**Linear motor axes, type 140: a twin and a single**

**Who and why**
- Machine builders bolt these ready-made axes into pick-and-place and inspection machines, to get fast, exact moves without aligning slides themselves.
- Sold as a set: a twin with two short carriages on one line, and a single with one long carriage.

**Performance**
- Payload: 20 kg on a short carriage, 40 kg on the long one, centred up to 100 mm above it, accelerated at 10 m/s².
- Speed: 3 m/s with a light load (5 kg and 10 kg).
- Continuous thrust: 86 N and 172 N.
- Travel: at least 300 mm for each twin carriage with the other parked, and 450 mm for the single.
- Returns within 5 µm; runs straight within 10 µm over 300 mm.

**Limits**
- Body 140 mm wide at most; 220 mm over everything fitted outside it, except leads to the customer's cable chains.
- Height 90 mm; length 700 mm (twin) and 850 mm (single).
- A set weighs 35 kg at most.
- Mounted flat, indoors, 10 to 40 °C, light dust.
- A 40 N push by hand on top must not touch moving parts.
- Earthing to IEC 60204-1.

**Must fit**
- Machine bed: M5 screws in two rows 64 mm apart, at 120 mm pitch, five pairs (twin) or six (single). Two 5 mm dowels on one row's line, 360 or 480 mm apart.
- Tooling: six M5 threads per carriage in two rows 124 mm apart, at 39 mm pitch (short) or 77 mm (long). One 4 mm dowel hole in each row, 15 or 23 mm off the middle.
- Customer's drives, one per carriage: 220 V AC, 3 A continuous, 12 A peak. Cable sets with D-sub size E and six-pole M8 plugs.

**Making and cost**
- 300 sets a year. A premium product: accuracy comes before price.
- We are a milling, coil-winding and assembly shop. Tooling must pay back at this volume, and skilled fitting hours are scarce.

The designer's answer:

**What the carriages must push and carry**

I allow 2.1 kg for a short carriage with its coils and 3.7 kg for the long one. At 10 m/s² they need 22.1 × 10 = 221 N and 43.7 × 10 = 437 N, plus friction. The high payload also tips the carriage: on the short one, 200 N acting 153 mm above the rails' ball tracks gives 31 Nm.

**One track for both twin carriages**

Two separate axes end to end would each need 300 mm of travel, a 100 mm carriage, 20 mm for stops and 40 mm of end plates. That makes 920 mm against the 700 mm allowed. So both carriages share one track. The coils ride and the magnets stand still, because a coil track under two carriages would have to be switched in sections.

The track comes in plates of 144 mm. Four plates give a 584 mm base and 464 mm of stroke. With one carriage parked, the other has 331 mm before the approach sensor trips. Three plates would leave 187 mm. The single takes five plates for 522 mm; four would give 378 mm.

**Iron core, and the pull that comes with it**

An ironless motor has no magnetic pull, but it wants magnets on both sides of the coils: 216 instead of 108. I take a flat iron-core motor and design for its pull. At about 0.75 T over a 98 × 30 mm core, B²A/2μ₀ is 660 N on a short carriage and about twice that on the long one.

Six teeth span seven 12 mm poles. With teeth at the pole pitch, all would snap to the magnets together. The long carriage uses the same pattern twice.

Each wound tooth carries 128 turns of 0.56 mm wire. I estimate 33 N/A, so about 99 N at 3 A, against the 86 N asked. At 12 A the iron saturates and I expect 270 N. The long unit doubles these. Heat at 3 A is 3 × 3² × 1.55 Ω = 42 W per six teeth with cold copper. A 90 °C switch lies against the core, which runs cooler than the winding.

**Holding a 0.7 mm gap**

The pull bends the base's 8 mm bed up and the carriage's 7.5 mm deck down. Taken as simple beams 100 mm long, and that thin over the whole 91 mm between the rails, they give about 35 and 43 µm, little against 0.7 mm. The magnets are covered with 0.1 mm stainless foil, since every tenth here adds to the magnetic gap.

Two size-15 rails stand 91 mm apart with the motor between them. The worst block is on the long carriage: (1320 + 400)/4 from pull and weight, plus 289 N from tipping, or about 720 N. Size-15 blocks are rated for several kilonewtons. Size-20 blocks are at least 42 mm wide, on 20 mm rails. With the rails' inner faces still 38 mm from the centre line, clear of the machine screws, they would reach 138 mm across and leave no room for side walls within 140 mm.

One rail bears on a milled shoulder. The other has 0.3 mm of play to its shoulder and is set parallel, so the two do not fight when cold. A carriage 10 K hotter than the base grows 21 µm more between them; the blocks' load from that must be worked out.

**A lid that lets the payload past**

Bellows would take length at both ends for their folded packs. A fixed cover costs no stroke: the carriage runs under it, and two bars rise beside it to carry the tooling. The bars top out at 78 mm and the cover at 75.3 mm, so a flat tool plate clears it by 2.7 mm.

The cover hangs only on the end plates. On the single it spans 739 mm. With a second moment of about 3000 mm⁴, 40 N bends it 1.6 mm and its own weight 0.2 mm. A push on the edge adds about 0.2 mm. The extruded cover may also bow by the usual 1.5 mm per metre, here 1.1 mm. Together that is 3.1 mm. A gap of 2.5 mm to the carriage would be 0.6 mm short, so I make it 3.5 mm.

**Knowing the position**

An optical scale, read in 0.5 µm steps, sits on the base's outer wall, on a seat milled parallel to the reference rail. Three Hall latches beside the magnets tell the drive the phase at switch-on. Without them a carriage would have to jerk to find it, perhaps into its neighbour.

**Ends, and carriages that meet**

Slot sensors trip 1 mm past the stroke and urethane buffers touch at 2 mm. Between the twin carriages a finger trips a slot sensor 5 mm before their buffers touch. The sensor brackets clamp in a T-slot, so customers can shorten the stroke.

**Leads**

The motor lead is potted into the coil unit and clamped under the carriage, so a tug does not reach the joints. On the twin, the plugs hang on short leads for the cable chains. On the single they are strapped to a holder. Earth runs in the motor lead to carriage and core; each base has its own M4 earth screw.

**Materials and making**

The same base section in steel would add about 15 kg to the set and break the 35 kg limit, so bases are 6063 extrusions. One die serves both lengths, 394 m a year. Only the fitting faces are milled. Covers and carriages are extruded too, the carriages in 6061.

Laminations run to 54,000 a year and are stamped. The 7,200 coil formers are moulded. End plates, 1,200 a year with recesses on both faces, are milled from bar. Flags, sensor brackets and the plug holder are laser cut and bent, which needs no press tools. Rails, blocks, magnets, sensors, scales and read heads are bought.

**Assembly and service**

Rails go on the base first, then the magnet plates. An off-centre pin keeps a plate from seating the wrong way round. Carriages are loaded from the end on a fixture that carries them against the pull. Slot nuts, end plates, scale, limit sensors and read heads follow, and the cover goes on last.

The cover lifts off after four screws. It must be off to reach the bed screws, and a tool plate across the bars has to come off first.

**Check against the brief**

- Payload at 10 m/s²: 221 and 437 N needed, 270 and 540 N estimated; to be tested.
- 3 m/s: a 7.1 kg moving mass needs 237 mm to speed up and stop, which fits. Back-voltage on the long unit is about 162 V of 310 V. Thrust left at that speed is to be tested. With full payload a twin carriage reaches about 2.0 m/s within its 331 mm.
- Continuous thrust: 86 and 172 N asked, about 99 and 198 N estimated cold; to be tested hot, at 40 °C. The switch leaves 50 K above that, and whether the carriage sheds its heat within it is still to be calculated.
- Travel: met, 331 and 522 mm.
- Return and straightness: to be tested. The rails' accuracy class must be named first. One kelvin moves the twin's stroke ends 232 × 0.023 = 5.3 µm, so I must ask how steady the buyer's temperature is.
- Width: met, 138 mm body and 198 mm over the single's plugs and sensors, 217 mm over the twin's as delivered.
- Height and length: met, 78 mm; 624 and 768 mm.
- Mass: met by estimate, 29.5 kg.
- Hand push: met by calculation. On the single, 2.0 mm of bending and 1.1 mm of bow take 3.1 of 3.5 mm; to be tested.
- Bed, tooling and plug fits: met. Bed rows 64 mm apart, dowels 360 and 480 mm; tool rows 124 mm apart, pitch 39 and 77 mm; DE-9, DE-15 and six-pole M8 plugs.
- Earthing: to be tested. A bond to the anodised cover and end plates has yet to be shown.
- Light dust: to be tested. The sides are open for 17.5 mm under the cover, so iron dust can reach the magnets. If it does, brushes must close the sides.
- Cost: not costed. Tooling payback and fitting hours need sums before release.

These weak spots stay open. The buyer has yet to say whether he can guard against the first, keep to the second and set the others right:

- The ends leave no room to brake from working speed. The customer's controller must brake ahead of them and keep the twin carriages apart. If it fails, full thrust can bring 540 × 0.522 = 282 J to the single's end and 270 × 0.331 = 89 J to the twin's stops, enough to throw a load off. Shock absorbers would not save the load: even over (72 + 82)/2 = 77 mm at each end, all the stroke and length that the single can spare, they would brake it at 282/(43.7 × 0.077) = 84 m/s². So the fitting instructions demand a closed guard round the machine that holds a thrown load or carriage, and no drive power while it is open.
- At 221 N a carriage may accelerate for at most (86/221)² = 15 % of the time.
- The twin's plugs face each other as delivered and meet after 169 mm unless they are first turned outward.
- The single's sensor brackets are delivered parked and must be slid 80 mm inward.



design.py (build123d, millimetres) builds the pieces and their assembly, and ends with product, the parts list, where each made piece names the folder of its shop programs. Its other words: bodies: what moves as one, the first standing still; joins: how the copies of a body hold; joints: a tree, each at 0 in the pose drawn; after: joints that move first; stops: copies that meet at the end of a range; cables: drawn only; order: each copy with the way it comes from, and how far; show: about six seconds of the product at work; stands: false if it is held, hung or bolted down; mounted: what a wall, door or bench holds; carries: the load of its use; yearly: how many are made in a year; spec: the ratings, loads, sizes and flows of such a product; drives: what moves each axis; tools: tool points with their payload. Part 1 of 3:

FILE: design.py
"""Linear motor modules, type 140: a twin with two short carriages, and a single with one long carriage.

In a module's own frame x runs along the stroke from the middle, -y is the scale side, +y the sensor side,
and z = 0 the underside. Base, cover and carriage are drawn at the heights of that section.
"""
from math import atan, cos, radians, sin, tan

from build123d import *


# Modules
TWIN_L, SINGLE_L = 584, 728  # between the end plates
TWIN_STROKE, SINGLE_STROKE = 464, 522
SINGLE_AT, SINGLE_TURN = (-114.3, 345.6), 173.4
BODY_W = 138

# Threads and lead-ins
PITCH = {2.5: 0.45, 3: 0.5, 4: 0.7, 5: 0.8}
CORE_DRILL = {2.5: 2.05, 3: 2.5, 4: 3.3, 5: 4.2}
CLEARANCE = {2.5: 2.9, 3: 3.4, 4: 4.5, 5: 5.5}
RUN_OUT = 3  # pitches of drilled hole under a blind thread
DRILL_POINT = 118
LEAD_IN, MOUTH = 0.5, 0.3  # chamfers on shoulders, and on tapped and reamed holes
EDGE_BREAK = 0.3  # on the milled edges that a hand meets
DOWEL_D, DOWEL_L, DOWEL_DEPTH, DOWEL_DRILL, CHIP_ROOM = 4, 12, 7, 3.8, 0.5  # m6 in H7, shut in between base and end plate

# Base
WALL_OUT, WALL_IN, WALL_TOP, LEDGE_Z = 67.5, 64.5, 48, 21.5
BED_W, BED_Z = 50.4, 8  # magnet bed
SEAT_Z, SEAT_OUT, SHOULDER_Z = 18, 54, 20.5  # rail seats
FOLLOWER_PLAY = 0.3  # between the second rail and its shoulder
SLOT_Z, SLOT_MOUTH, SLOT_LIP = 8, 3.4, 1.5
SLOT_W, SLOT_DEPTH = 5.8, 4.5  # T-slot for ISO 4032 M3 nuts
SLOT_HOLE_D, SLOT_HOLES_X = 4.5, {TWIN_L: (), SINGLE_L: (177.5,)}  # through the T-slot's lips on the sensor side
LINE_Z, LINE_W, LINE_DEPTH = 4.5, 0.8, 0.3
SCALE_SEAT_Y = 67  # milled parallel to the reference rail; the tape is laid against the ledge under it
DATUM_D = 5  # H7, on a line parallel to the reference rail, for two dowels in the machine's bed
BOND_IN, BOND_Z, BOND_THREAD, BOND_SIDE = 22, 16, 9, {TWIN_L: 1, SINGLE_L: -1}  # M4 for the machine's earth wire; thread and seat stay bare
MOUNT_Y, MOUNT_PITCH, MOUNT_BORE, MOUNT_FLOOR = 32, 120, 9, 13  # for ISO 4762 M5 into the machine
END_SCREWS = [(side * y, z) for y, z in ((32, 7.5), (59.5, 16)) for side in (-1, 1)]
END_DOWELS = [(side * 46, 8) for side in (-1, 1)]
END_THREAD, RAIL_THREAD = 12, 10.5

# Guides, low size 15 (EG15)
RAIL_Y, RAIL_W, RAIL_H, RAIL_PITCH, RAIL_END_GAP = 45.5, 15, 12.5, 60, 2
RAIL_BORE, RAIL_BORE_DEPTH, CAP_T = 7.5, 5.3, 1.1  # the caps are 7.65 across and drawn as pressed in
BLOCK_W, BLOCK_H, BLOCK_UNDER, BLOCK_HOLES, BLOCK_THREAD, BLOCK_PLAY = 34, 24, 4.5, 26, 6, 0.05
BLOCK_CAP = 8.5  # ball return and wiper at each end

# Cover
COVER_W, COVER_TOP, COVER_FLAT, COVER_SLOPE, COVER_R = 104, 75.3, 15, 2.5, 4
SKIRT_Z, COVER_LAP, COVER_GAP = 65.5, 11, 0.2  # 3.5 over the carriage, for a push by hand and the cover's bow
COVER_T, COVER_SEAT, COVER_RIB_W = 2.4, SKIRT_Z, 12
BAND_Y, BAND_GROOVES, BAND_PITCH, GROOVE_W, GROOVE_DEPTH = 23, 8, 1.5, 1.2, 0.15
COVER_SCREW_Y, COVER_SCREW_IN, COVER_FLOOR, COVER_THREAD = 24.5, 5.5, 71.8, 7.5
COVER_BORE = 5.5  # DIN 974-1 for ISO 4762 M2.5

# End plates
END_T, END_SHOULDER, END_SHOULDER_R, END_FOOT_R, END_ROOT_R, END_EDGE_R = 20, 64, 6, 2.5, 3, 2
END_FOOT_Z = 0.5  # clear of the machine's bed, so that only the base's milled underside bears on it
TONGUE_W, TONGUE_RAMP, TONGUE_R = 84, 4, 10  # under the cover
GRIP_W, GRIP_H, GRIP_Z, GRIP_R, GRIP_DEPTH, GRIP_FLOOR_R = 99, 28, 30, 10, 10, 1.5
END_BORE, END_BORE_DEPTH = 9.5, 5.5
DOWEL_SLOT_L = 6  # the first dowel locates the plate; the second only clocks it, in a slot 4 H7 wide that points at the first
ENTRY_L, ENTRY_W, ENTRY_DEPTH, ENTRY_Z, ENTRY_R = 11, 10, 6, 7.5, 3  # lets nuts into the T-slot
BUFFER_D, BUFFER_L, BUFFER_Y, BUFFER_Z, BUFFER_STUD, BUFFER_THREAD = 12, 8, 42, 56, 6, 8  # for overruns at homing speed
MID_BUFFER_L, MID_BUFFER_Y = 28, 32  # a pair between the twin carriages, with 13 to give before the finger meets the block
RELIEF, RELIEF_AT, RELIEF_R = (7, 14, 7), (20, 21), 3  # clears the Hall board while the buffers give

# Magnet track
POLE, PLATE_POLES, PLATE_GAP = 12, 12, 0.2
PLATE_L = POLE * PLATE_POLES
YOKE_W, YOKE_T, YOKE_SCREW_Y, YOKE_SCREW_PITCH, YOKE_BORE, YOKE_FLOOR = 50, 7.2, 19.5, 48, 7.5, 2.8
PIN_AT, PIN_L, PIN_DEPTH = (24, -YOKE_SCREW_Y), 8, 5  # off centre, so that a plate seats only with its north end to -x
PIN_HOLE, PIN_HOLE_DEPTH = 4.2, 3.5
MAGNET_L, MAGNET_W, MAGNET_T, MAGNET_PLAY, YOKE_RIB = 10, 30, 5, 0.3, 0.5
SHEATH_T, SHEATH_R, SHEATH_H, SHEATH_L = 0.1, 0.5, 4.5, PLATE_L - 1  # a foil, since its thickness adds to the magnetic gap
AIR_GAP = 0.7
CORE_Z = BED_Z + YOKE_T + MAGNET_T + SHEATH_T + AIR_GAP

# Coil unit: six teeth span seven poles
TOOTH_PITCH, TOOTH_W, TOOTH_H, CORE_H = POLE * 7 / 6, 6.4, 22.3, 33.5
END_TOOTH_W, END_SLOT_PLAY, END_BEVEL = 6.8, 0.2, (4, 2)
SHEET_T, SHEETS, PUNCH_R = 0.5, 60, 0.3
STACK = SHEET_T * SHEETS
KEY_FOOT, KEY_FOOT_H, KEY_NECK, KEY_H, KEY_Z, KEY_PLAY = 12, 3.5, 7, 6, 27.3, 0.15
KEY_SCREW_Y, KEY_END_Z, KEY_THREAD = 8, 2.8, 5.5
FORMER_H, FORMER_T, FORMER_DRAFT, FORMER_R, FORMER_ROOT_R = 22, 0.8, 0.5, 1, 0.3
FORMER_L, FORMER_W, FORMER_NOTCH = 8.35, 32.3, 4  # the tube's outside, and the ways for the wire's ends
TOOTH_PLAY, STACK_PLAY = 0.15, 0.5  # in the former's bore
COIL_L, COIL_W, COIL_R = 13.5, 37.6, 3.6  # four layers of 32 turns, 0.63 over the enamel, take 2.52 x 20.2 of the 2.57 x 20.4 between the flanges
WRAP_T = 0.18  # aramid paper round each coil: two layers between phases, and one toward the end teeth
POT_W = 40
BOSS_W, BOSS_Y, BOSS_TOP, POT_LEAD_DEPTH = 10.5, -43, 57, 12  # resin round the motor lead's jacket and its joints
COIL_SENSE = (1, -1, -1, 1, 1, -1)  # teeth U U V V W W, seen from the star point: 1 is entered at its start, -1 at its finish
LINK_D, LINK_PITCH, LINK_BEND = 0.8, 0.9, 2.4  # sleeved winding wire between the coils
LINK_Y, LINK_RISE, LINK_FAN, FEED_Y, FEED_RISE = 17.5, 4, 14, -18, 3.5
THERMAL = (13.5, 2.4, 5.4)
LUG_T, LUG_BARREL_D, LUG_BARREL_L, EARTH_D = 0.5, 2.6, 4.5, 1.7  # earth terminals and their core
LUGS = {2.5: (5.5, 2.7, 8.5), 4: (8, 4.3, 11)}  # ring, hole and reach for each screw

# Hall board: x runs from between its screws toward the core's end, and y up
BOARD_X, BOARD_H, BOARD_T, BOARD_R, BOARD_HOLE, BOARD_HOLE_EDGE = (-17, 23.5), 37.8, 1.6, 1.5, 2.7, 3.2
BOARD_TAB_L, BOARD_TAB_H = 7.5, 9  # past the core's end
LATCH_X, LATCH_Y, LATCH_PITCH = 24.5, -31.9, POLE / 3  # beside the magnets and clear of the coils: over 35 mT from the track, 1 mT from 12 A
PAD_Y, PAD_PITCH, LEAD_PADS_X, THERMAL_PADS_X = -5.5, 2, 0.5, 14  # the first of six pads, and of two
PAD_ROOM, PAD_ROOM_X = (18.5, 2.6, 1), 8.25  # in the potting, for the solder joints

# Carriages
CARRIAGE_W, BAR_W, BAR_BOTTOM, BAR_TOP, DECK_Z = 137, 13, 49.5, 78, 62
SIDE_Y = CARRIAGE_W / 2
LEG_Y, LEG_Z, CEILING_Z = 63, SEAT_Z + BLOCK_H, CORE_Z + CORE_H
LIP_W, LIP_H, POT_PLAY = 3, 2.5, 0.1  # shoulders for the blocks and the coil unit
TOOL_Y, TOOL_THREAD, TOOL_DOWEL_DEPTH = 62, 10, 8
NOTCH_W, NOTCH_RUN, SCREW_FLOOR = 8, 4, 57.5
CHANNEL_X, CHANNEL_Y, CHANNEL_Z, CHANNEL_R = (-10.5, 5), -15.5, 57.5, 4.5  # way for the leads
RECESS_X, RECESS_Z = (-19, 15.5), 47.5  # seat of the lead clamp and the bonding lug
CLAMP_X, CLAMP_Y, CLAMP_PITCH, CLAMP_THREAD = sum(CHANNEL_X) / 2, -52, 23, 7.5
CLAMP_L, CLAMP_W, CLAMP_T, CLAMP_CORNER = 32, 10, 1.5, 1.5
BOND_AT, BOND_SCREW_L = (10.5, -41), 7.5  # M4 for the motor lead's earth core; thread and seat stay bare
SIDE_THREAD, CLIP_THREAD, BRACKET_THREAD = 6, 3, 7
CARRIER_PITCH, CARRIER_Z, CLIP_Z, SPARE_Z = 40, 68, 71, 57
END_HOLES_Z = (59, 67)
SHORT = dict(length=100, tool_pitch=39, dowel_x=15, block_x=28, block_l=40, block_holes=(0,), teeth=6,
             keys=(12, 39), carrier_x=0, end_holes_x=-45.5, clips_x=(8.5, 23.5))
LONG = dict(length=186, tool_pitch=77, dowel_x=23, block_x=53, block_l=57, block_holes=(-BLOCK_HOLES / 2, BLOCK_HOLES / 2), teeth=12,
            keys=(18, 54, 81), carrier_x=10, end_holes_x=89.5, clips_x=(-67, -51.5), spares_x=(-58.5, -46.5))
BOARD_HOLE_PITCH = SHORT["keys"][-1] - SHORT["keys"][-2]  # the outer two keys carry the Hall board

# Scale, read head and its bracket
TAPE_W, TAPE_T, TAPE_MARGIN, RIDE_HEIGHT = 8, 1, 16, 2.5
HEAD_L, HEAD_T, HEAD_H, HEAD_TOP, HEAD_SCREW_X, HEAD_THREAD = 45, 15, 24, 46.5, 19.5, 6
HEAD_Y, HEAD_Z = -(SCALE_SEAT_Y + TAPE_T + RIDE_HEIGHT + HEAD_T / 2), HEAD_TOP - HEAD_H / 2
TAPE_Z = HEAD_Z  # optics and index lie on the middle of head and tape, so a head reads either way up
LAMP_D, LAMP_AT = 3, (-11, 8.5)  # the head's set-up light
BRACKET_X, BRACKET_T, BRACKET_H = (-31, 23), 10, 12
BRACKET_SCREWS_X, BRACKET_SCREW_Z = (-24, 11.5), 54
HEAD_SLOT_OUT, HEAD_SLOT_W, HEAD_SLOT_PLAY = 4.8, 3.4, 2.4
HEAD_SLOTS_X = (-HEAD_SCREW_X, -8, 6, HEAD_SCREW_X)

# Leads and plugs
MOTOR_LEAD_D, ENCODER_LEAD_D, HALL_LEAD_D, SENSOR_LEAD_D, FINE_LEAD_D = 6.5, 4, 2.8, 2.3, 1.8
LEAD_X, LEAD_Z = -1, 52.5
HALL_X, HALL_Z, HALL_BEND = -8, 51.5, 8.5
LEAD_WAYS = [(LEAD_X, LEAD_Z, 7.5), (HALL_X, HALL_Z, 3.4)]  # open below, so that the head bracket lifts off the leads
GROMMET_L, GROMMET_SQUEEZE, GROMMET_SLIT = 13, 0.5, 0.2  # squeezed by so much from above and from below
MOTOR_BEND, ENCODER_BEND, ENCODER_SWING = 20, 12.5, 80
MOTOR_TURN_X = 42  # where the motor lead turns outward on the machine
MOTOR_PLUG_Y, ENCODER_PLUG_Y, PLUG_X, PLUG_Z = -(SIDE_Y + BRACKET_T + MOTOR_BEND), -121.5, 88, 48.5
HALL_LANE, HALL_PLUG_AT = (3, -5), (104, -85, 37)  # the twin's Hall leads are laced behind and under the motor leads
HALL_PLUG_D, HALL_PLUG_L = 10, 28
APPROACH_PLUG, APPROACH_PLUG_X = (4, 5.5, 3.2), -5  # Molex PicoBlade, 3 ways
HOOD_L, HOOD_W, HOOD_H, HOOD_FRONT = 53, 16, 33, 14
HOOD_PANEL, HOOD_PANEL_X, HOOD_RIVET_D, HOOD_RIVET_X, HOOD_RIVET_PITCH, HOOD_RELIEF = (15, 14, 2), 26, 2.5, 42, 20, 0.5
FLANGE, JACK_PITCH = (0.8, 12.5, 30.8), 25  # D-sub shell size E, IEC 60807

# The single's plugs are strapped to a holder on its carriage, clear of the scale and the machine's bed
HOLDER_X, HOLDER_L, HOLDER_T, HOLDER_R, HOLDER_H, HOLDER_Z, HOLDER_CORNER = -82.5, 21, 1.5, 1.5, 16.5, 46.5, 2
HOLDER_GAP, HOLDER_SCREW_PITCH, HOLDER_SCREW_Z = 9, 11, 58  # the gap lies between the carriage's side and the hoods
HOLDER_OUT = HOLDER_GAP + 2 * HOOD_W
TIE_X, TIE_W, TIE_T, TIE_HEAD, TIE_SLOT = -2.5, 4.8, 1.2, (8, 6, 5), (7.5, 2)
HELD_PLUG_X, HELD_HALL_PLUG_X, MOTOR_DIVE = 43, 72, 50

# Limit sensors, their brackets and the flag
SHELF_L, SHELF_T, SHELF_R, SHELF_OUT, SHELF_H, SHELF_Z, SHELF_CORNER = 60, 2.5, 1.5, 18.5, 13.5, 0.5, 3
SHELF_SCREW_PITCH, SHELF_HOLES_X = 52, (4, 8)
SENSOR_Y, SENSOR_W, SENSOR_H, SENSOR_BODY_H, SENSOR_GAP, SENSOR_HOLES = 80, 13.6, 15.5, 6, 5, 7
SENSOR_EAR, SENSOR_EAR_T, SENSOR_TAIL, SENSOR_FORK, SENSOR_LEAD_Z = (-2.5, 3), 2.5, 18.5, (5, 12), 1.5
SINGLE_SHELF_X = 334.5  # parked as delivered; slid 80 inward along the T-slot, the outer forks trip 1 mm past the stroke
TWIN_SHELF_X = 225.5  # the outer forks trip 1 mm past the stroke
LEAD_PAST_END, INNER_LEAD_L = 24, 50
FLAG_L, FLAG_H, FLAG_Z, FLAG_T, FLAG_R, FLAG_CORNER = 40, 15, 51.5, 1, 1, 1.5
FLAG_HOLES, FLAG_HOLE_Z, FLAG_TAB, FLAG_STEP_Z, FLAG_TIP_Z = 25, 60, 10, 49, 10

# Approach sensor on the twin's left carriage, and the finger on its right one
PERCH_X, PERCH_L, PERCH_T, PERCH_H, PERCH_Z, PERCH_SCREW_PITCH, PERCH_SCREW_Z = 40, 26, 15, 10, 48.5, 14, 55
APPROACH_L, APPROACH_Y, APPROACH_THREAD = 13, -77, 5
FINGER_T, FINGER_R, FINGER_W, FINGER_CORNER = 1, 1, 8, 1
FINGER_PLATE_X, FINGER_PLATE_Z, FINGER_STEP_X, FINGER_TIP_X, FINGER_SLOT = (-62, -31.5), (51, 76), -65, -93, 18

STANDING = (Align.CENTER, Align.CENTER, Align.MIN)
HANGING = (Align.CENTER, Align.CENTER, Align.MAX)
SIDES = (-1, 1)


# ---- Patterns and features that several pieces share

def row(count, pitch):
    return [(k - (count - 1) / 2) * pitch for k in range(count)]


def mirrored(half):
    """A closed outline, from its right half going up."""
    return [*half, *((-a, *rest) for a, *rest in reversed(half))]


def rounding(before, corner, after):
    """Start, middle and end of the arc that rounds a corner (x, y, radius); the corner itself if it is sharp."""
    at = Vector(corner[:2])
    if len(corner) == 2:
        return [at]
    back, on = ((Vector(other[:2]) - at).normalized() for other in (before, after))
    half, radius = radians(back.get_angle(on) / 2), corner[2]
    return [at + back * radius / tan(half), at + (back + on).normalized() * (radius / sin(half) - radius), at + on * radius / tan(half)]


def outline(corners):
    """A face through corners (x, y) or (x, y, radius), anticlockwise."""
    turns = [rounding(corners[k - 2], corners[k - 1], corner) for k, corner in enumerate(corners)]
    lines = [Edge.make_line(turns[k - 1][-1], turn[0]) for k, turn in enumerate(turns)]
    arcs = [Edge.make_three_point_arc(*turn) for turn in turns if len(turn) == 3]
    return Face(Wire(lines + arcs))


def facing(x, y, z, normal):
    """A place on a face, with its z along the face's outward normal."""
    return Plane((x, y, z), z_dir=normal).location


def bore(d, depth):
    Cylinder(d / 2, depth, align=HANGING, mode=Mode.SUBTRACT)


def mouth(d):
    Cone(d / 2, d / 2 + MOUTH, MOUTH, align=HANGING, mode=Mode.SUBTRACT)


def blind_hole(d, depth, drill_d, drill_depth):
    """A chamfered hole, finished to d, that ends in its drill's point."""
    point = drill_depth + drill_d / 2 / tan(radians(DRILL_POINT / 2))
    corners = [(0, 0), (0, -point), (drill_d / 2, -drill_depth), (drill_d / 2, -depth), (d / 2, -depth), (d / 2, -MOUTH), (d / 2 + MOUTH, 0)]
    half = outline(list(dict.fromkeys(corners)))
    add(Solid.revolve(Plane.XZ * half, 360, Axis.Z), mode=Mode.SUBTRACT)


def tap(size, depth):
    blind_hole(size, depth, CORE_DRILL[size], depth + RUN_OUT * PITCH[size])


def ream(depth):
    blind_hole(DOWEL_D, depth, DOWEL_DRILL, depth + CHIP_ROOM)


# ---- Base, cover and end plates

def rail_holes(length):
    return row(length // RAIL_PITCH + (length % RAIL_PITCH > RAIL_PITCH / 2), RAIL_PITCH)


def track_plates(length):
    return row(length // PLATE_L, PLATE_L)


def yoke_holes():
    return [(x, side * YOKE_SCREW_Y) for x in row(PLATE_L // YOKE_SCREW_PITCH, YOKE_SCREW_PITCH) for side in SIDES]


def track_holes(length):
    return [(middle + x, y) for middle in track_plates(length) for x, y in yoke_holes()]


def mount_holes(length):
    return [(x, side * MOUNT_Y) for x in row((length - MOUNT_PITCH // 2) // MOUNT_PITCH + 1, MOUNT_PITCH) for side in SIDES]


def track_pins(length):
    return [(middle + PIN_AT[0], PIN_AT[1]) for middle in track_plates(length)]


def datum_holes(length):
    return [(end * (max(mount_holes(length))[0] - MOUNT_PITCH / 2), -MOUNT_Y) for end in SIDES]


def base_bond(length):
    """The place of the base's earth screw."""
    return facing(length / 2 - BOND_IN, BOND_SIDE[length] * BODY_W / 2, BOND_Z, (0, BOND_SIDE[length], 0))


def shoulder_y(side):
    """The scale side's rail is the reference and bears on its shoulder; the other is set parallel to it."""
    return side * (RAIL_Y - RAIL_W / 2 - (FOLLOWER_PLAY if side > 0 else 0))


def base_wall():
    """The base's section from its lower right corner, over the side wall, to the rail seat's edge."""
    out, lip, back = BODY_W / 2, BODY_W / 2 - SLOT_LIP, BODY_W / 2 - SLOT_LIP - SLOT_DEPTH
    t_slot = [(out, -SLOT_MOUTH / 2), (lip, -SLOT_MOUTH / 2), (lip, -SLOT_W / 2), (back, -SLOT_W / 2)]
    return [(out, 0), (out, LINE_Z - LINE_W / 2), (out - LINE_DEPTH, LINE_Z), (out, LINE_Z + LINE_W / 2),
            *((y, SLOT_Z + z) for y, z in t_slot), *((y, SLOT_Z - z) for y, z in reversed(t_slot)),
            (out, LEDGE_Z), (WALL_OUT, LEDGE_Z), (WALL_OUT, WALL_TOP), (WALL_IN, WALL_TOP), (WALL_IN, LEDGE_Z), (SEAT_OUT, LEDGE_Z)]


def base(length):
    with BuildPart() as part:
        with BuildSketch(Plane.YZ):
            add(outline(mirrored([*base_wall(), (SEAT_OUT, SEAT_Z)])))
            with Locations((shoulder_y(-1), SEAT_Z)):
                Rectangle(shoulder_y(1) - shoulder_y(-1), SHOULDER_Z - SEAT_Z, align=Align.MIN)
            with Locations((0, BED_Z)):
                Rectangle(BED_W, WALL_TOP, align=(Align.CENTER, Align.MIN), mode=Mode.SUBTRACT)
            with Locations((-SCALE_SEAT_Y, TAPE_Z - TAPE_W / 2)):
                Rectangle(WALL_OUT - SCALE_SEAT_Y, WALL_TOP, align=(Align.MAX, Align.MIN), mode=Mode.SUBTRACT)
        extrude(amount=length / 2, both=True)
        chamfer(part.edges().filter_by(Axis.X).filter_by_position(Axis.Z, SHOULDER_Z - 0.1, SHOULDER_Z + 0.1), LEAD_IN)
        with Locations(*((x, side * RAIL_Y, SEAT_Z) for x in rail_holes(length) for side in SIDES)):
            tap(4, RAIL_THREAD)
        with Locations(*((x, y, BED_Z) for x, y in track_holes(length))):
            bore(4, BED_Z)
            mouth(4)
        with Locations(*((x, y, SHOULDER_Z) for x, y in mount_holes(length))):
            bore(CLEARANCE[5], SHOULDER_Z)
            bore(MOUNT_BORE, SHOULDER_Z - MOUNT_FLOOR)
        with Locations(*((x, y, BED_Z) for x, y in track_pins(length))):
            ream(PIN_DEPTH)
        with Locations(*(facing(x, y, z, (0, 0, up)) for x, y in datum_holes(length) for z, up in ((0, -1), (SHOULDER_Z, 1)))):
            bore(DATUM_D, SHOULDER_Z)
            mouth(DATUM_D)
        with Locations(base_bond(length)):
            tap(4, BOND_THREAD)
        for x in SLOT_HOLES_X[length]:
            with Locations(facing(x, BODY_W / 2, SLOT_Z, (0, 1, 0))):
                bore(SLOT_HOLE_D, SLOT_LIP)
        with Locations(*(facing(end * length / 2, y, z, (end, 0, 0)) for end in SIDES for y, z in END_SCREWS)):
            tap(5, END_THREAD)
        with Locations(*(facing(end * length / 2, y, z, (end, 0, 0)) for end in SIDES for y, z in END_DOWELS)):
            ream(DOWEL_DEPTH)
    return part.part


def make_twin_base():
    return base(TWIN_L)


def make_single_base():
    return base(SINGLE_L)


def crown(y):
    """Height of the cover's top at y."""
    return COVER_TOP - max(y - COVER_FLAT / 2, 0) * tan(radians(COVER_SLOPE))


def cover_section():
    out, inner = COVER_W / 2, COVER_W / 2 - COVER_T
    rib_in, rib_out = COVER_SCREW_Y - COVER_RIB_W / 2, COVER_SCREW_Y + COVER_RIB_W / 2
    band = [(y, crown(y) - depth) for groove in reversed(row(BAND_GROOVES, BAND_PITCH))
            for y, depth in ((BAND_Y + groove + GROOVE_W / 2, 0), (BAND_Y + groove, GROOVE_DEPTH), (BAND_Y + groove - GROOVE_W / 2, 0))]
    return mirrored([(COVER_FLAT / 2, COVER_TOP - COVER_T), (rib_in, crown(rib_in) - COVER_T), (rib_in, COVER_SEAT), (rib_out, COVER_SEAT),
                     (rib_out, crown(rib_out) - COVER_T), (inner, crown(inner) - COVER_T, COVER_R - COVER_T), (inner, SKIRT_Z), (out, SKIRT_Z),
                     (out, crown(out), COVER_R), *band, (COVER_FLAT / 2, COVER_TOP)])


def cover_holes(length):
    return [(end * (length / 2 + COVER_SCREW_IN), side * COVER_SCREW_Y) for end in SIDES for side in SIDES]


def cover(length):
    with BuildPart() as part:
        with BuildSketch(Plane.YZ):
            add(outline(cover_section()))
        extrude(amount=length / 2 + COVER_LAP, both=True)
        with Locations(*((x, y, COVER_TOP) for x, y in cover_holes(length))):
            bore(CLEARANCE[2.5], COVER_TOP - COVER_SEAT)
            bore(COVER_BORE, COVER_TOP - COVER_FLOOR)
    return part.part


def make_twin_cover():
    return cover(TWIN_L)


def make_single_cover():
    return cover(SINGLE_L)


def end_outline(*top):
    return mirrored([(BODY_W / 2, END_FOOT_Z, END_FOOT_R), (BODY_W / 2, END_SHOULDER, END_SHOULDER_R), *top])


END_CROWN = [(COVER_W / 2, crown(COVER_W / 2), COVER_R), (COVER_FLAT / 2, COVER_TOP, 100)]
END_FACE = end_outline((COVER_W / 2, END_SHOULDER, END_ROOT_R), *END_CROWN)
TONGUE_STEP = [(TONGUE_W / 2 + TONGUE_RAMP, END_SHOULDER, TONGUE_R), (TONGUE_W / 2, COVER_SEAT, TONGUE_R)]
END_TONGUE = end_outline(*TONGUE_STEP)
TONGUE_L = COVER_LAP + COVER_GAP


def make_end_plate():
    """Lies on its inner face, with the module's height along y."""
    with BuildPart() as part:
        with BuildSketch(Plane.XY.offset(TONGUE_L)):
            add(outline(END_FACE))
        extrude(amount=END_T - TONGUE_L)
        with BuildSketch(Plane.XY.offset(END_T)):
            with Locations((0, GRIP_Z)):
                RectangleRounded(GRIP_W, GRIP_H, GRIP_R)
        extrude(amount=GRIP_FLOOR_R - GRIP_DEPTH, mode=Mode.SUBTRACT)
        fillet(part.edges().group_by(Axis.Z)[-1], END_EDGE_R)
        with BuildSketch():
            add(outline(END_TONGUE))
        extrude(amount=TONGUE_L)
        with BuildPart(mode=Mode.SUBTRACT) as grip:
            with BuildSketch(Plane.XY.offset(END_T - GRIP_DEPTH)):
                with Locations((0, GRIP_Z)):
                    RectangleRounded(GRIP_W, GRIP_H, GRIP_R)
            extrude(amount=GRIP_DEPTH)
            fillet(grip.edges().group_by(Axis.Z)[0], GRIP_FLOOR_R)
        with BuildSketch():
            with Locations(*((side * BODY_W / 2, ENTRY_Z) for side in SIDES)):
                RectangleRounded(2 * ENTRY_DEPTH, ENTRY_W, ENTRY_R)
        extrude(amount=ENTRY_L, mode=Mode.SUBTRACT)
        with BuildSketch():
            with Locations(RELIEF_AT):
                RectangleRounded(*RELIEF[:2], RELIEF_R)
        extrude(amount=RELIEF[2], mode=Mode.SUBTRACT)
        with BuildSketch():
            with Locations(END_DOWELS[1]):
                SlotOverall(DOWEL_SLOT_L, DOWEL_D)
        extrude(amount=DOWEL_DEPTH, mode=Mode.SUBTRACT)
        chamfer(part.edges().group_by(Axis.Z)[0], EDGE_BREAK)
        with Locations(*((x, y, END_T) for x, y in END_SCREWS)):
            bore(CLEARANCE[5], END_T)
            bore(END_BORE, END_BORE_DEPTH)
            mouth(END_BORE)
        with Locations(*(facing(x, y, 0, (0, 0, -1)) for x, y in END_SCREWS)):
            mouth(CLEARANCE[5])
        with Locations(facing(*END_DOWELS[0], 0, (0, 0, -1))):
            ream(DOWEL_DEPTH)
        with Locations(*(facing(side * BUFFER_Y, BUFFER_Z, 0, (0, 0, -1)) for side in SIDES)):
            tap(4, BUFFER_THREAD)
        with Locations(*(facing(side * COVER_SCREW_Y, COVER_SEAT, COVER_SCREW_IN, (0, 1, 0)) for side in SIDES)):
            tap(2.5, COVER_THREAD)
    return part.part


def buffer(length):
    with BuildPart() as part:
        Cylinder(BUFFER_D / 2, length, align=STANDING)
        fillet(part.edges().group_by(Axis.Z)[-1], 1.5)
        Cylinder(2, BUFFER_STUD, align=HANGING)
    return part.part


def make_buffer():
    return buffer(BUFFER_L)


def make_middle_buffer():
    return buffer(MID_BUFFER_L)


# ---- Guides

def rail_section(play=0):
    out = RAIL_W / 2 + play
    return mirrored([(out - 0.4, 0), (out, 0.4), (out, 4), (out - 1.5, 5.5), (out - 1.5, 8), (out, 9.5), (out, RAIL_H - 1), (out - 1, RAIL_H + play)])


def rail(length):
    with BuildPart() as part:
        with BuildSketch(Plane.YZ):
            add(outline(rail_section()))
        extrude(amount=length / 2 - RAIL_END_GAP, both=True)
        with Locations(*((x, 0, RAIL_H) for x in rail_holes(length))):
            bore(CLEARANCE[4], RAIL_H)
            bore(RAIL_BORE, RAIL_BORE_DEPTH)
    return part.part


def make_twin_rail():
    return rail(TWIN_L)


def make_single_rail():
    return rail(SINGLE_L)


def make_rail_cap():
    with BuildPart() as part:
        Cylinder(RAIL_BORE / 2, CAP_T, align=HANGING)
        chamfer(part.edges().group_by(Axis.Z)[0], MOUTH)
    return part.part


def block_holes(size):
    return [(x, side * BLOCK_HOLES / 2) for x in size["block_holes"] for side in SIDES]


def block(size):
    """Stands as on a rail whose underside is z = 0, with the flush grease nipple (DIN 3405) toward +x."""
    with BuildPart() as part:
        with Locations((0, 0, BLOCK_UNDER)):
            Box(size["block_l"] - 2 * BLOCK_CAP, BLOCK_W, BLOCK_H - BLOCK_UNDER, align=STANDING)
            chamfer(part.edges().filter_by(Axis.X), LEAD_IN)
            Box(size["block_l"], BLOCK_W - 1.2, BLOCK_H - BLOCK_UNDER - 0.6, align=STANDING)
        with BuildSketch(Plane.YZ):
            add(outline(rail_section(BLOCK_PLAY)))
        extrude(amount=size["block_l"], both=True, mode=Mode.SUBTRACT)
        with BuildSketch(Plane.YZ.offset(size["block_l"] / 2)):
            with Locations((0, BLOCK_H - 5.5)):
                RegularPolygon(3, 6, major_radius=False)
        extrude(amount=2)
        with Locations(facing(size["block_l"] / 2, 0, BLOCK_H - 5.5, (1, 0, 0))):
            Cone(0.6, 2.4, 2, align=STANDING, mode=Mode.SUBTRACT)
        with Locations(*((x, y, BLOCK_H) for x, y in block_holes(size))):
            bore(4, BLOCK_THREAD)
    return part.part


def make_short_block():
    return block(SHORT)


def make_long_block():
    return block(LONG)


# ---- Magnet track

def make_yoke():
    with BuildPart() as part:
        Box(PLATE_L - PLATE_GAP, YOKE_W, YOKE_T, align=STANDING)
        with Locations((0, 0, YOKE_T)):
            Box(PLATE_L - PLATE_GAP, MAGNET_W, YOKE_RIB, align=STANDING)
            with GridLocations(POLE, 0, PLATE_POLES, 1):
                Box(MAGNET_L + MAGNET_PLAY, MAGNET_W, YOKE_RIB, align=STANDING, mode=Mode.SUBTRACT)
        with Locations(*((x, y, YOKE_T) for x, y in yoke_holes())):
            bore(CLEARANCE[4], YOKE_T)
            bore(YOKE_BORE, YOKE_T - YOKE_FLOOR)
        with Locations(facing(*PIN_AT, 0, (0, 0, -1))):
            blind_hole(PIN_HOLE, PIN_HOLE_DEPTH, PIN_HOLE, PIN_HOLE_DEPTH)
    return part.part


def make_magnet():
    with BuildPart() as part:
        Box(MAGNET_L, MAGNET_W, MAGNET_T, align=STANDING)
        chamfer(part.edges().filter_by(Axis.X), MOUTH)
    return part.part


def make_track_cover():
    """Its underside, which lies on the magnets, is z = 0."""
    inner, edge = (MAGNET_W + 2 * MAGNET_PLAY) / 2, SHEATH_T - SHEATH_H
    with BuildPart() as part:
        with BuildSketch(Plane.YZ):
            add(outline(mirrored([(inner, 0, SHEATH_R), (inner, edge), (inner + SHEATH_T, edge), (inner + SHEATH_T, SHEATH_T, SHEATH_R + SHEATH_T)])))
        extrude(amount=SHEATH_L / 2, both=True)
    return part.part


# ---- Coil unit; its origin is the middle of the face at the air gap

def teeth(size):
    return row(size["teeth"], TOOTH_PITCH)


def keys(size):
    return sorted(end * x for x in size["keys"] for end in SIDES)


def core_length(size):
    return size["teeth"] * TOOTH_PITCH + 2 * (END_SLOT_PLAY + END_TOOTH_W)


def core_outline(size, key_slots=True):
    end, (bevel_l, bevel_h) = core_length(size) / 2, END_BEVEL
    comb = [corner for x in teeth(size) if x > 0
            for corner in ((x - TOOTH_W / 2, TOOTH_H), (x - TOOTH_W / 2, 0), (x + TOOTH_W / 2, 0), (x + TOOTH_W / 2, TOOTH_H))]
    end_tooth = [(end - END_TOOTH_W, TOOTH_H), (end - END_TOOTH_W, 0), (end - bevel_l, 0), (end, bevel_h), (end, CORE_H)]
    neck, foot, lips = KEY_NECK / 2 + KEY_PLAY, KEY_FOOT / 2 + KEY_PLAY, KEY_Z + KEY_FOOT_H
    t_slot = mirrored([(neck, CORE_H), (neck, lips), (foot, lips), (foot, KEY_Z - KEY_PLAY)])
    back = [(x + dx, z) for x in reversed(size["keys"]) for dx, z in t_slot] if key_slots else []
    return mirrored([(x, z, PUNCH_R) for x, z in (*comb, *end_tooth, *back)])


def lamination(size):
    with BuildPart() as part:
        with BuildSketch():
            add(outline(core_outline(size)))
        extrude(amount=SHEET_T)
    return part.part


def make_short_lamination():
    return lamination(SHORT)


def make_long_lamination():
    return lamination(LONG)


KEY_SECTION = mirrored([(KEY_FOOT / 2, 0), (KEY_FOOT / 2, KEY_FOOT_H), (KEY_NECK / 2, KEY_FOOT_H), (KEY_NECK / 2, KEY_H)])


def make_core_key():
    """Runs through the stack and on to the potting's side, where its end takes a screw of the Hall board or the earth lug."""
    with BuildPart() as part:
        with BuildSketch(Plane.XZ.offset(-STACK / 2)):
            add(outline(KEY_SECTION))
        extrude(amount=(STACK + POT_W) / 2)
        with Locations(*((0, side * KEY_SCREW_Y, KEY_H) for side in SIDES)):
            bore(4, KEY_H)
            mouth(4)
        with Locations(facing(0, -POT_W / 2, KEY_END_Z, (0, -1, 0))):
            tap(2.5, KEY_THREAD)
    return part.part


def former_bore():
    """Drafted from both ends to its middle."""
    with BuildPart() as part:
        for z in (0, FORMER_H / 2, FORMER_H):
            grow = abs(z - FORMER_H / 2) * tan(radians(FORMER_DRAFT))
            with BuildSketch(Plane.XY.offset(z)):
                RectangleRounded(TOOTH_W + TOOTH_PLAY + 2 * grow, STACK + STACK_PLAY + 2 * grow, FORMER_R - FORMER_T)
        loft(ruled=True)
    return part.part


def make_coil_former():
    """Stands on the flange that lies at the tooth's root, where the wire's ends leave."""
    with BuildPart() as part:
        with BuildSketch(Plane.XY, Plane.XY.offset(FORMER_H - FORMER_T)):
            RectangleRounded(COIL_L, COIL_W, COIL_R)
        extrude(amount=FORMER_T)
        with BuildSketch():
            RectangleRounded(FORMER_L, FORMER_W, FORMER_R)
        extrude(amount=FORMER_H)
        cheeks = part.faces().filter_by(Plane.XY).sort_by(Axis.Z)[1:3]
        fillet([edge for cheek in cheeks for edge in cheek.inner_wires()[0].edges()], FORMER_ROOT_R)
        with BuildSketch():
            with Locations(*((0, side * COIL_W / 2) for side in SIDES)):
                RectangleRounded(FORMER_NOTCH, COIL_W - FORMER_W - 3 * FORMER_ROOT_R, FORMER_R)
        extrude(amount=FORMER_T, mode=Mode.SUBTRACT)
        add(former_bore(), mode=Mode.SUBTRACT)
    return part.part


def make_coil():
    with BuildPart() as part:
        with BuildSketch(Plane.XY.offset(FORMER_T)):
            RectangleRounded(COIL_L, COIL_W, COIL_R)
            RectangleRounded(FORMER_L, FORMER_W, FORMER_R, mode=Mode.SUBTRACT)
        extrude(amount=FORMER_H - 2 * FORMER_T)
        chamfer([edge for end in part.faces().filter_by(Plane.XY) for edge in end.inner_wires()[0].edges()], FORMER_ROOT_R)
    return part.part


WRAPPED = (COIL_L + 2 * WRAP_T, COIL_W + 2 * WRAP_T, COIL_R + WRAP_T)


def make_coil_wrap():
    """Covers the winding and the rims of both flanges."""
    with BuildPart() as part:
        with BuildSketch():
            RectangleRounded(*WRAPPED)
            RectangleRounded(COIL_L, COIL_W, COIL_R, mode=Mode.SUBTRACT)
        extrude(amount=FORMER_H)
    return part.part


def make_thermal_switch():
    with BuildPart() as part:
        Box(*THERMAL, align=STANDING)
    return part.part


def board_x(size):
    return BOARD_HOLE_PITCH / 2 - size["keys"][-1]


def board_place(size):
    """At the core's -x end, on the scale side, with the parts toward the track."""
    return Plane((board_x(size), -POT_W / 2 - BOARD_T, KEY_Z + KEY_END_Z), x_dir=(-1, 0, 0), z_dir=(0, 1, 0)).location


def thermal_place(size):
    """Against the stack, on the formers' flanges. The core is cooler than the winding, so the switch opens below the winding's limit."""
    return Pos(board_x(size), -(STACK + THERMAL[1]) / 2, TOOTH_H)


def potting(size):
    with BuildPart() as part:
        Box(core_length(size), POT_W, KEY_Z + KEY_H, align=STANDING)
        with BuildSketch(Plane.XZ):
            add(outline([corner[:2] for corner in core_outline(size, key_slots=False)]))
        extrude(amount=STACK / 2, both=True, mode=Mode.SUBTRACT)
        with BuildSketch(Plane.XY.offset(TOOTH_H)):
            with Locations(*((x, 0) for x in teeth(size))):
                RectangleRounded(*WRAPPED)
        extrude(amount=-FORMER_H, mode=Mode.SUBTRACT)
        with BuildSketch(Plane.XZ):
            with Locations(*((x, KEY_Z) for x in keys(size))):
                add(outline(KEY_SECTION))
        extrude(amount=POT_W / 2, mode=Mode.SUBTRACT)
        with Locations(thermal_place(size)):
            Box(*THERMAL, align=STANDING, mode=Mode.SUBTRACT)
        with Locations(board_place(size) * Pos(PAD_ROOM_X, PAD_Y, BOARD_T)):
            Box(*PAD_ROOM, align=STANDING, mode=Mode.SUBTRACT)
        with Locations((LEAD_X, BOSS_Y, TOOTH_H)):
            Box(BOSS_W, -BOSS_Y - POT_W / 2, BOSS_TOP - CORE_Z - TOOTH_H, align=(Align.CENTER, Align.MIN, Align.MIN))
        with Locations(facing(LEAD_X, BOSS_Y, LEAD_Z - CORE_Z, (0, -1, 0))):
            bore(MOTOR_LEAD_D, POT_LEAD_DEPTH)
    return part.part


def make_short_potting():
    return potting(SHORT)


def make_long_potting():
    return potting(LONG)


def lug(size):
    """Its ring lies on z = 0, and its barrel points to -y."""
    ring, hole, reach = LUGS[size]
    with BuildPart() as part:
        with BuildSketch():
            Circle(ring / 2)
            Rectangle(LUG_BARREL_D, reach - 1, align=(Align.CENTER, Align.MAX))
            Circle(hole / 2, mode=Mode.SUBTRACT)
        extrude(amount=LUG_T)
        with Locations(facing(*lug_mouth(size), (0, -1, 0))):
            Cylinder(LUG_BARREL_D / 2, LUG_BARREL_L, align=HANGING)
            bore(EARTH_D, LUG_BARREL_L)
    return part.part


def lug_mouth(size):
    return 0, -LUGS[size][2], (LUG_BARREL_D + LUG_T) / 2


def make_earth_lug():
    return lug(2.5)


def make_bonding_lug():
    return lug(4)


def board_outline():
    (left, right), top, bottom = BOARD_X, BOARD_HOLE_EDGE, BOARD_HOLE_EDGE - BOARD_H
    tip, step = right + BOARD_TAB_L, bottom + BOARD_TAB_H
    return [(x, y, BOARD_R) for x, y in ((left, bottom), (tip, bottom), (tip, step), (right, step), (right, top), (left, top))]


def make_hall_board():
    """Its origin lies between its screws; its parts stand under the potting and past its end."""
    with BuildPart() as part:
        with BuildSketch():
            add(outline(board_outline()))
            with GridLocations(BOARD_HOLE_PITCH, 0, 2, 1):
                Circle(BOARD_HOLE / 2, mode=Mode.SUBTRACT)
        extrude(amount=BOARD_T)
    return part.part


# ---- Carriages

BLOCK_SHOULDER_Y = BLOCK_W / 2 - RAIL_Y
POCKET_Y = (BLOCK_SHOULDER_Y + LIP_W, POT_W / 2 + POT_PLAY)


def carriage_section(stock=0):
    """With stock: the extrusion, from which the seats and the bars' tops are milled."""
    side = [(LEG_Y, LEG_Z - stock), (LEG_Y, BAR_BOTTOM), (SIDE_Y, BAR_BOTTOM), (SIDE_Y, BAR_TOP + stock),
            (SIDE_Y - BAR_W, BAR_TOP + stock), (SIDE_Y - BAR_W, DECK_Z)]
    shoulder, left, right = BLOCK_SHOULDER_Y - stock, POCKET_Y[0] + stock, POCKET_Y[1] - stock
    return [*mirrored(side), (shoulder, LEG_Z - stock), (shoulder, LEG_Z - LIP_H), (left, LEG_Z - LIP_H),
            (left, CEILING_Z - stock), (right, CEILING_Z - stock), (right, LEG_Z - stock)]


def blocks(size):
    return [Pos(end * size["block_x"], side * RAIL_Y) * Rot(0, 0, 90 - 90 * end) for end in SIDES for side in SIDES]


def block_screws(size):
    return [(end * size["block_x"] + x, side * RAIL_Y + y) for end in SIDES for side in SIDES for x, y in block_holes(size)]


def core_screws(size):
    return [(x, side * KEY_SCREW_Y) for x in keys(size) for side in SIDES]


def tool_holes(size):
    return [(x, side * TOOL_Y) for x in row(3, size["tool_pitch"]) for side in SIDES]


def tool_dowels(size):
    return [(size["dowel_x"], side * TOOL_Y) for side in SIDES]


def side_holes(size):
    """Tapped holes in the carriage's sides: side, x, z, size, depth."""
    holes = [(-1, x, BRACKET_SCREW_Z, 3, BRACKET_THREAD) for x in BRACKET_SCREWS_X]
    holes += [(1, x, FLAG_HOLE_Z, 3, SIDE_THREAD) for x in row(2, FLAG_HOLES)]
    holes += [(-1, size["carrier_x"] + x, CARRIER_Z, 4, SIDE_THREAD) for x in row(2, CARRIER_PITCH)]  # for the cable chain
    side = -1 if size is SHORT else 1
    holes += [(side, size["end_holes_x"], z, 3, SIDE_THREAD) for z in END_HOLES_Z]
    holes += [(side, x, CLIP_Z, 3, CLIP_THREAD) for x in size["clips_x"]]
    if size is SHORT:
        return holes + [(side, PERCH_X + x, PERCH_SCREW_Z, 3, SIDE_THREAD) for x in row(2, PERCH_SCREW_PITCH)]
    holes += [(-1, HOLDER_X + x, HOLDER_SCREW_Z, 3, SIDE_THREAD) for x in row(2, HOLDER_SCREW_PITCH)]
    return holes + [(side, x, SPARE_Z, 3, SIDE_THREAD) for x in size["spares_x"]]


CLAMP_SCREWS = [(CLAMP_X + x, CLAMP_Y) for x in row(2, CLAMP_PITCH)]
MID_BUFFERS = [facing(SHORT["length"] / 2, side * MID_BUFFER_Y, BUFFER_Z, (1, 0, 0)) for side in SIDES]


def handled_edges(body, length):
    """Round the tops of a carriage's bars, along its sides, and up the corners of its bars and legs."""
    along = [edge for edge in body.edges().filter_by(Axis.X)
             if (round(abs(edge.center().Y), 1), round(edge.center().Z, 1)) in ((SIDE_Y, BAR_BOTTOM), (LEG_Y, LEG_Z))]
    upright = [edge for edge in body.edges().filter_by(Axis.Z) if round(abs(edge.center().X), 1) == length / 2 and abs(edge.center().Y) > RAIL_Y]
    return [*body.edges().group_by(Axis.Z)[-1], *along, *upright]

def carriage(size):
    outer = [(x, y) for x, y in block_screws(size) if abs(y) > RAIL_Y]
    inner = [(x, y) for x, y in block_screws(size) if abs(y) < RAIL_Y]
    with BuildPart() as part:
        with BuildSketch(Plane.YZ):
            add(outline(carriage_section()))
        extrude(amount=size["length"] / 2, both=True)
        lengthwise = part.edges().filter_by(Axis.X)
        chamfer([lengthwise.sort_by_distance((0, y, z))[0] for y, z in ((BLOCK_SHOULDER_Y, LEG_Z - LIP_H), (POCKET_Y[1], LEG_Z))], LEAD_IN)
        with BuildSketch(Plane.XY.offset(CHANNEL_Z)):
            add(outline([(CHANNEL_X[0], -SIDE_Y), (CHANNEL_X[1], -SIDE_Y), (CHANNEL_X[1], CHANNEL_Y, CHANNEL_R), (CHANNEL_X[0], CHANNEL_Y, CHANNEL_R)]))
        extrude(amount=LEG_Z - LIP_H - CHANNEL_Z, mode=Mode.SUBTRACT)
        with Locations((RECESS_X[0], 0, RECESS_Z)):
            Box(RECESS_X[1] - RECESS_X[0], SIDE_Y, RECESS_Z, align=(Align.MIN, Align.MAX, Align.MAX), mode=Mode.SUBTRACT)
        with Locations(*(facing(x, y, RECESS_Z, (0, 0, -1)) for x, y in CLAMP_SCREWS)):
            tap(3, CLAMP_THREAD)
        with Locations(facing(*BOND_AT, RECESS_Z, (0, 0, -1))):
            tap(4, BOND_THREAD)
        with BuildSketch(Plane.XY.offset(SCREW_FLOOR)):
            with Locations(*((x, y - NOTCH_RUN / 2 * y / abs(y)) for x, y in outer)):
                SlotCenterToCenter(NOTCH_RUN, NOTCH_W, rotation=90)
            with Locations(*inner, *core_screws(size)):
                Circle(NOTCH_W / 2)
        extrude(amount=BAR_TOP - SCREW_FLOOR, mode=Mode.SUBTRACT)
        chamfer(handled_edges(part, size["length"]), EDGE_BREAK)
        with Locations(*((x, y, SCREW_FLOOR) for x, y in block_screws(size) + core_screws(size))):
            bore(CLEARANCE[4], SCREW_FLOOR - LEG_Z)
        with Locations(*((x, y, BAR_TOP) for x, y in tool_holes(size))):
            tap(5, TOOL_THREAD)
        with Locations(*((x, y, BAR_TOP) for x, y in tool_dowels(size))):
            ream(TOOL_DOWEL_DEPTH)
        for kind in sorted({hole[3:] for hole in side_holes(size)}):
            with Locations(*(facing(x, side * SIDE_Y, z, (0, side, 0)) for side, x, z, *rest in side_holes(size) if tuple(rest) == kind)):
                tap(*kind)
        if size is SHORT:
            with Locations(*MID_BUFFERS):
                tap(4, BUFFER_THREAD)
    return part.part


def make_short_carriage():
    return carriage(SHORT)


def make_long_carriage():
    return carriage(LONG)


# ---- Scale, read head and plugs

def scale_tape(length):
    with BuildPart() as part:
        Box(length - 2 * TAPE_MARGIN, TAPE_T, TAPE_W, align=(Align.CENTER, Align.MAX, Align.CENTER))
    return part.part


def make_twin_scale():
    return scale_tape(TWIN_L)


def make_single_scale():
    return scale_tape(SINGLE_L)


def make_head_bracket():
    """Its origin is the lower edge of its back, at the middle of the carriage."""
    with BuildPart() as part:
        with Locations((BRACKET_X[0], 0, 0)):
            Box(BRACKET_X[1] - BRACKET_X[0], BRACKET_T, BRACKET_H, align=(Align.MIN, Align.MAX, Align.MIN))
        with BuildSketch():
            with Locations(*((x, -HEAD_SLOT_OUT) for x in HEAD_SLOTS_X)):
                SlotCenterToCenter(HEAD_SLOT_PLAY, HEAD_SLOT_W, rotation=90)
        extrude(amount=BRACKET_H, mode=Mode.SUBTRACT)
        with BuildSketch(Plane.XZ):
            for x, z, width in LEAD_WAYS:
                with Locations((x, 0)):
                    SlotCenterToCenter(2 * (z - HEAD_TOP), width, rotation=90)
        extrude(amount=BRACKET_T, mode=Mode.SUBTRACT)
        with Locations(*(facing(x, 0, BRACKET_SCREW_Z - HEAD_TOP, (0, 1, 0)) for x in BRACKET_SCREWS_X)):
            bore(CLEARANCE[3], BRACKET_T)
    return part.part


def make_grommet():
    """Drawn free, with x and z as on the carriage. It is slit to go over the leads and grips them when the clamp, which lies between its lips, is drawn up."""
    bottom, top = RECESS_Z - CLAMP_T, CHANNEL_Z + GROMMET_SQUEEZE
    with BuildPart() as part:
        with BuildSketch(Plane.XZ):
            with Locations((CLAMP_X, (bottom + top) / 2)):
                RectangleRounded(CHANNEL_X[1] - CHANNEL_X[0], top - bottom, LEAD_IN)
            for x, z, d in ((LEAD_X, LEAD_Z, MOTOR_LEAD_D), (HALL_X, HALL_Z, HALL_LEAD_D)):
                with Locations((x, z)):
                    Circle(d / 2, mode=Mode.SUBTRACT)
                    Rectangle(GROMMET_SLIT, top - bottom, align=(Align.CENTER, Align.MAX), mode=Mode.SUBTRACT)
        extrude(amount=GROMMET_L / 2, both=True)
        with Locations((CLAMP_X, 0, bottom)):
            Box(CLAMP_L, CLAMP_W, CLAMP_T - GROMMET_SQUEEZE, align=STANDING, mode=Mode.SUBTRACT)
    return part.part


def make_lead_clamp():
    with BuildPart() as part:
        with BuildSketch():
            RectangleRounded(CLAMP_L, CLAMP_W, CLAMP_CORNER)
            with GridLocations(CLAMP_PITCH, 0, 2, 1):
                Circle(CLEARANCE[3] / 2, mode=Mode.SUBTRACT)
        extrude(amount=CLAMP_T)
    return part.part


HEAD_HOLES = [(end * HEAD_SCREW_X, -SIDE_Y - HEAD_SLOT_OUT - HEAD_Y, up) for end in SIDES for up in SIDES]


def make_read_head():
    """Tapped above and below, so that it can be turned over; its lead leaves at +x."""
    with BuildPart() as part:
        Box(HEAD_L, HEAD_T, HEAD_H)
        fillet(part.edges().filter_by(Axis.Y), 0.8)
        with Locations((0, -HEAD_T / 2, 0)):
            Box(28, 1.2, HEAD_H - 1.6)
        with Locations(facing(LAMP_AT[0], -HEAD_T / 2, LAMP_AT[1], (0, -1, 0))):
            Cone(LAMP_D / 2, LAMP_D / 4, 1.2, align=STANDING)
        with Locations(facing(HEAD_L / 2, 0, 0, (1, 0, 0))):
            Cylinder(ENCODER_LEAD_D / 2 + 1.5, 1)
        with Locations(*(facing(x, y, up * HEAD_H / 2, (0, 0, up)) for x, y, up in HEAD_HOLES)):
            bore(3, HEAD_THREAD)
    return part.part


def make_plug_hood():
    """The lead enters at the origin, along +x."""
    with BuildPart() as part:
        for start, length, d in ((0, 4, 9), (4, 6, 12.5)):
            with Locations(facing(start, 0, 0, (1, 0, 0))):
                Cylinder(d / 2, length, align=STANDING)
        with BuildSketch(Plane.YZ.offset(10)):
            RectangleRounded(HOOD_W - 2.5, 16, 2)
        extrude(amount=5)
        for x, height in ((15, 20), (27, 23.5), (HOOD_L - HOOD_FRONT, 24.5)):
            with BuildSketch(Plane.YZ.offset(x)):
                RectangleRounded(HOOD_W - 1, height, 2)
        loft()
        with BuildSketch(Plane.YZ.offset(HOOD_L)):
            RectangleRounded(HOOD_W, HOOD_H, 1.5)
        extrude(amount=-HOOD_FRONT)
        with Locations(*(facing(HOOD_L - HOOD_FRONT, 0, up * (HOOD_H / 2 - 2.4), (-1, 0, 0)) for up in SIDES)):
            bore(3, 3)
        with BuildSketch(*(Plane((HOOD_PANEL_X, side * (HOOD_W - 1) / 2, 0), x_dir=(1, 0, 0), z_dir=(0, side, 0)) for side in SIDES)):
            RectangleRounded(*HOOD_PANEL)
        extrude(amount=HOOD_RELIEF, both=True, mode=Mode.SUBTRACT)
        with Locations(*(facing(HOOD_RIVET_X, side * HOOD_W / 2, z, (0, side, 0)) for side in SIDES for z in row(2, HOOD_RIVET_PITCH))):
            bore(HOOD_RIVET_D, HOOD_RELIEF)
    return part.part


def plug_shell(rows):
    """Flange, D-shaped shell, pins and jack screws; rows: pins in each row and their pitch."""
    counts, pitch = rows
    with BuildPart() as part:
        with BuildSketch(Plane.YZ):
            RectangleRounded(*FLANGE[1:], 1)
        extrude(amount=FLANGE[0])
        with BuildSketch(Plane.YZ.offset(FLANGE[0])):
            for half_w, half_h, radius, mode in ((4.6, 9.4, 2.6, Mode.ADD), (4.2, 9, 2.2, Mode.SUBTRACT)):
                narrow = half_h - 2 * half_w * tan(radians(10))
                add(outline([(-half_w, -half_h, radius), (half_w, -narrow, radius), (half_w, narrow, radius), (-half_w, half_h, radius)]), mode=mode)
            with Locations(*((y, z) for y, count in zip(row(len(counts), pitch), counts) for z in row(count, pitch))):
                Circle(0.45)
        extrude(amount=5.5)
        with Locations(*(facing(FLANGE[0], 0, z, (1, 0, 0)) for z in row(2, JACK_PITCH))):
            Cylinder(1.4, 3, align=STANDING)
    return part.part


def make_motor_plug():
    return plug_shell(((5, 4), 2.8))


def make_encoder_plug():
    return plug_shell(((5, 5, 5), 2.2))


def make_hall_plug():
    """M8 with six pins and a key, IEC 61076-2-104. The lead enters at the origin, along +x."""
    body, nut, shell = HALL_PLUG_D / 2, HALL_PLUG_D / 2 - 0.25, 4
    with BuildPart() as part:
        with BuildSketch():
            add(outline([(0, 0), (HALL_PLUG_L, 0), (HALL_PLUG_L, shell), (23, shell), (23, nut), (16, nut), (16, body), (6, body), (0, 2.5)]))
        revolve(axis=Axis.X)
        with BuildSketch(Plane.YZ.offset(HALL_PLUG_L)):
            Circle(shell - 1)
            with Locations((0, shell - 1)):
                Rectangle(1, 1.4, mode=Mode.SUBTRACT)
            with PolarLocations(1.6, 6):
                Circle(0.3, mode=Mode.SUBTRACT)
        extrude(amount=-4.5, mode=Mode.SUBTRACT)
    return part.part


def make_approach_plug():
    """The lead enters at the origin, along +x; the ribs on top are its key."""
    length, width, height = APPROACH_PLUG
    with BuildPart() as part:
        Box(length, width, height, align=(Align.MIN, Align.CENTER, Align.CENTER))
        with Locations(*((0, y, height / 2) for y in row(2, width / 2))):
            Box(length, 0.6, 0.5, align=(Align.MIN, Align.CENTER, Align.MIN))
        with Locations(*(facing(length, y, 0, (1, 0, 0)) for y in row(3, 1.25))):
            bore(0.7, length / 2)
    return part.part


TIE_SLOT_AT = (TIE_X, TIE_SLOT[1] / 2 - HOLDER_GAP)


def make_plug_holder():
    """Its origin is the corner between its back and its underside."""
    with BuildPart() as part:
        with BuildSketch(Plane.YZ):
            add(outline([(0, 0, HOLDER_R + HOLDER_T), (0, HOLDER_H), (-HOLDER_T, HOLDER_H), (-HOLDER_T, HOLDER_T, HOLDER_R), (-HOLDER_OUT, HOLDER_T), (-HOLDER_OUT, 0)]))
        extrude(amount=HOLDER_L / 2, both=True)
        fillet(part.edges().filter_by(Axis.Z).group_by(Axis.Y)[0] + part.edges().filter_by(Axis.Y).group_by(Axis.Z)[-1], HOLDER_CORNER)
        with Locations(*(facing(x, 0, HOLDER_SCREW_Z - HOLDER_Z, (0, 1, 0)) for x in row(2, HOLDER_SCREW_PITCH))):
            bore(CLEARANCE[3], HOLDER_T)
        with BuildSketch():
            with Locations(TIE_SLOT_AT):
                SlotOverall(*TIE_SLOT)
        extrude(amount=HOLDER_T, mode=Mode.SUBTRACT)
    return part.part


def make_plug_tie():
    """Drawn tight round two hoods under the holder and the Hall plug on it; its origin lies between the hoods, on the holder's underside."""
    peak = HOLDER_T + HOOD_W * tan(2 * atan(HALL_PLUG_D / 2 / HOOD_W))
    bundle = outline([(-HOOD_W, -HOOD_H, 1.5), (HOOD_W, -HOOD_H, 1.5), (HOOD_W, HOLDER_T), (0, peak, HALL_PLUG_D / 2), (-HOOD_W, HOLDER_T)])
    with BuildPart() as part:
        with BuildSketch(Plane.YZ):
            add(bundle)
            offset(amount=TIE_T)
            add(bundle, mode=Mode.SUBTRACT)
        extrude(amount=TIE_W / 2, both=True)
        with Locations((0, -HOOD_W / 2, -HOOD_H)):
            Box(*TIE_HEAD, align=HANGING)
    return part.part


# ---- Limit and approach sensors

def shelf_holes():
    return [(end * x, SENSOR_Y - BODY_W / 2 + y) for x in SHELF_HOLES_X for end in SIDES for y in row(2, SENSOR_HOLES)]
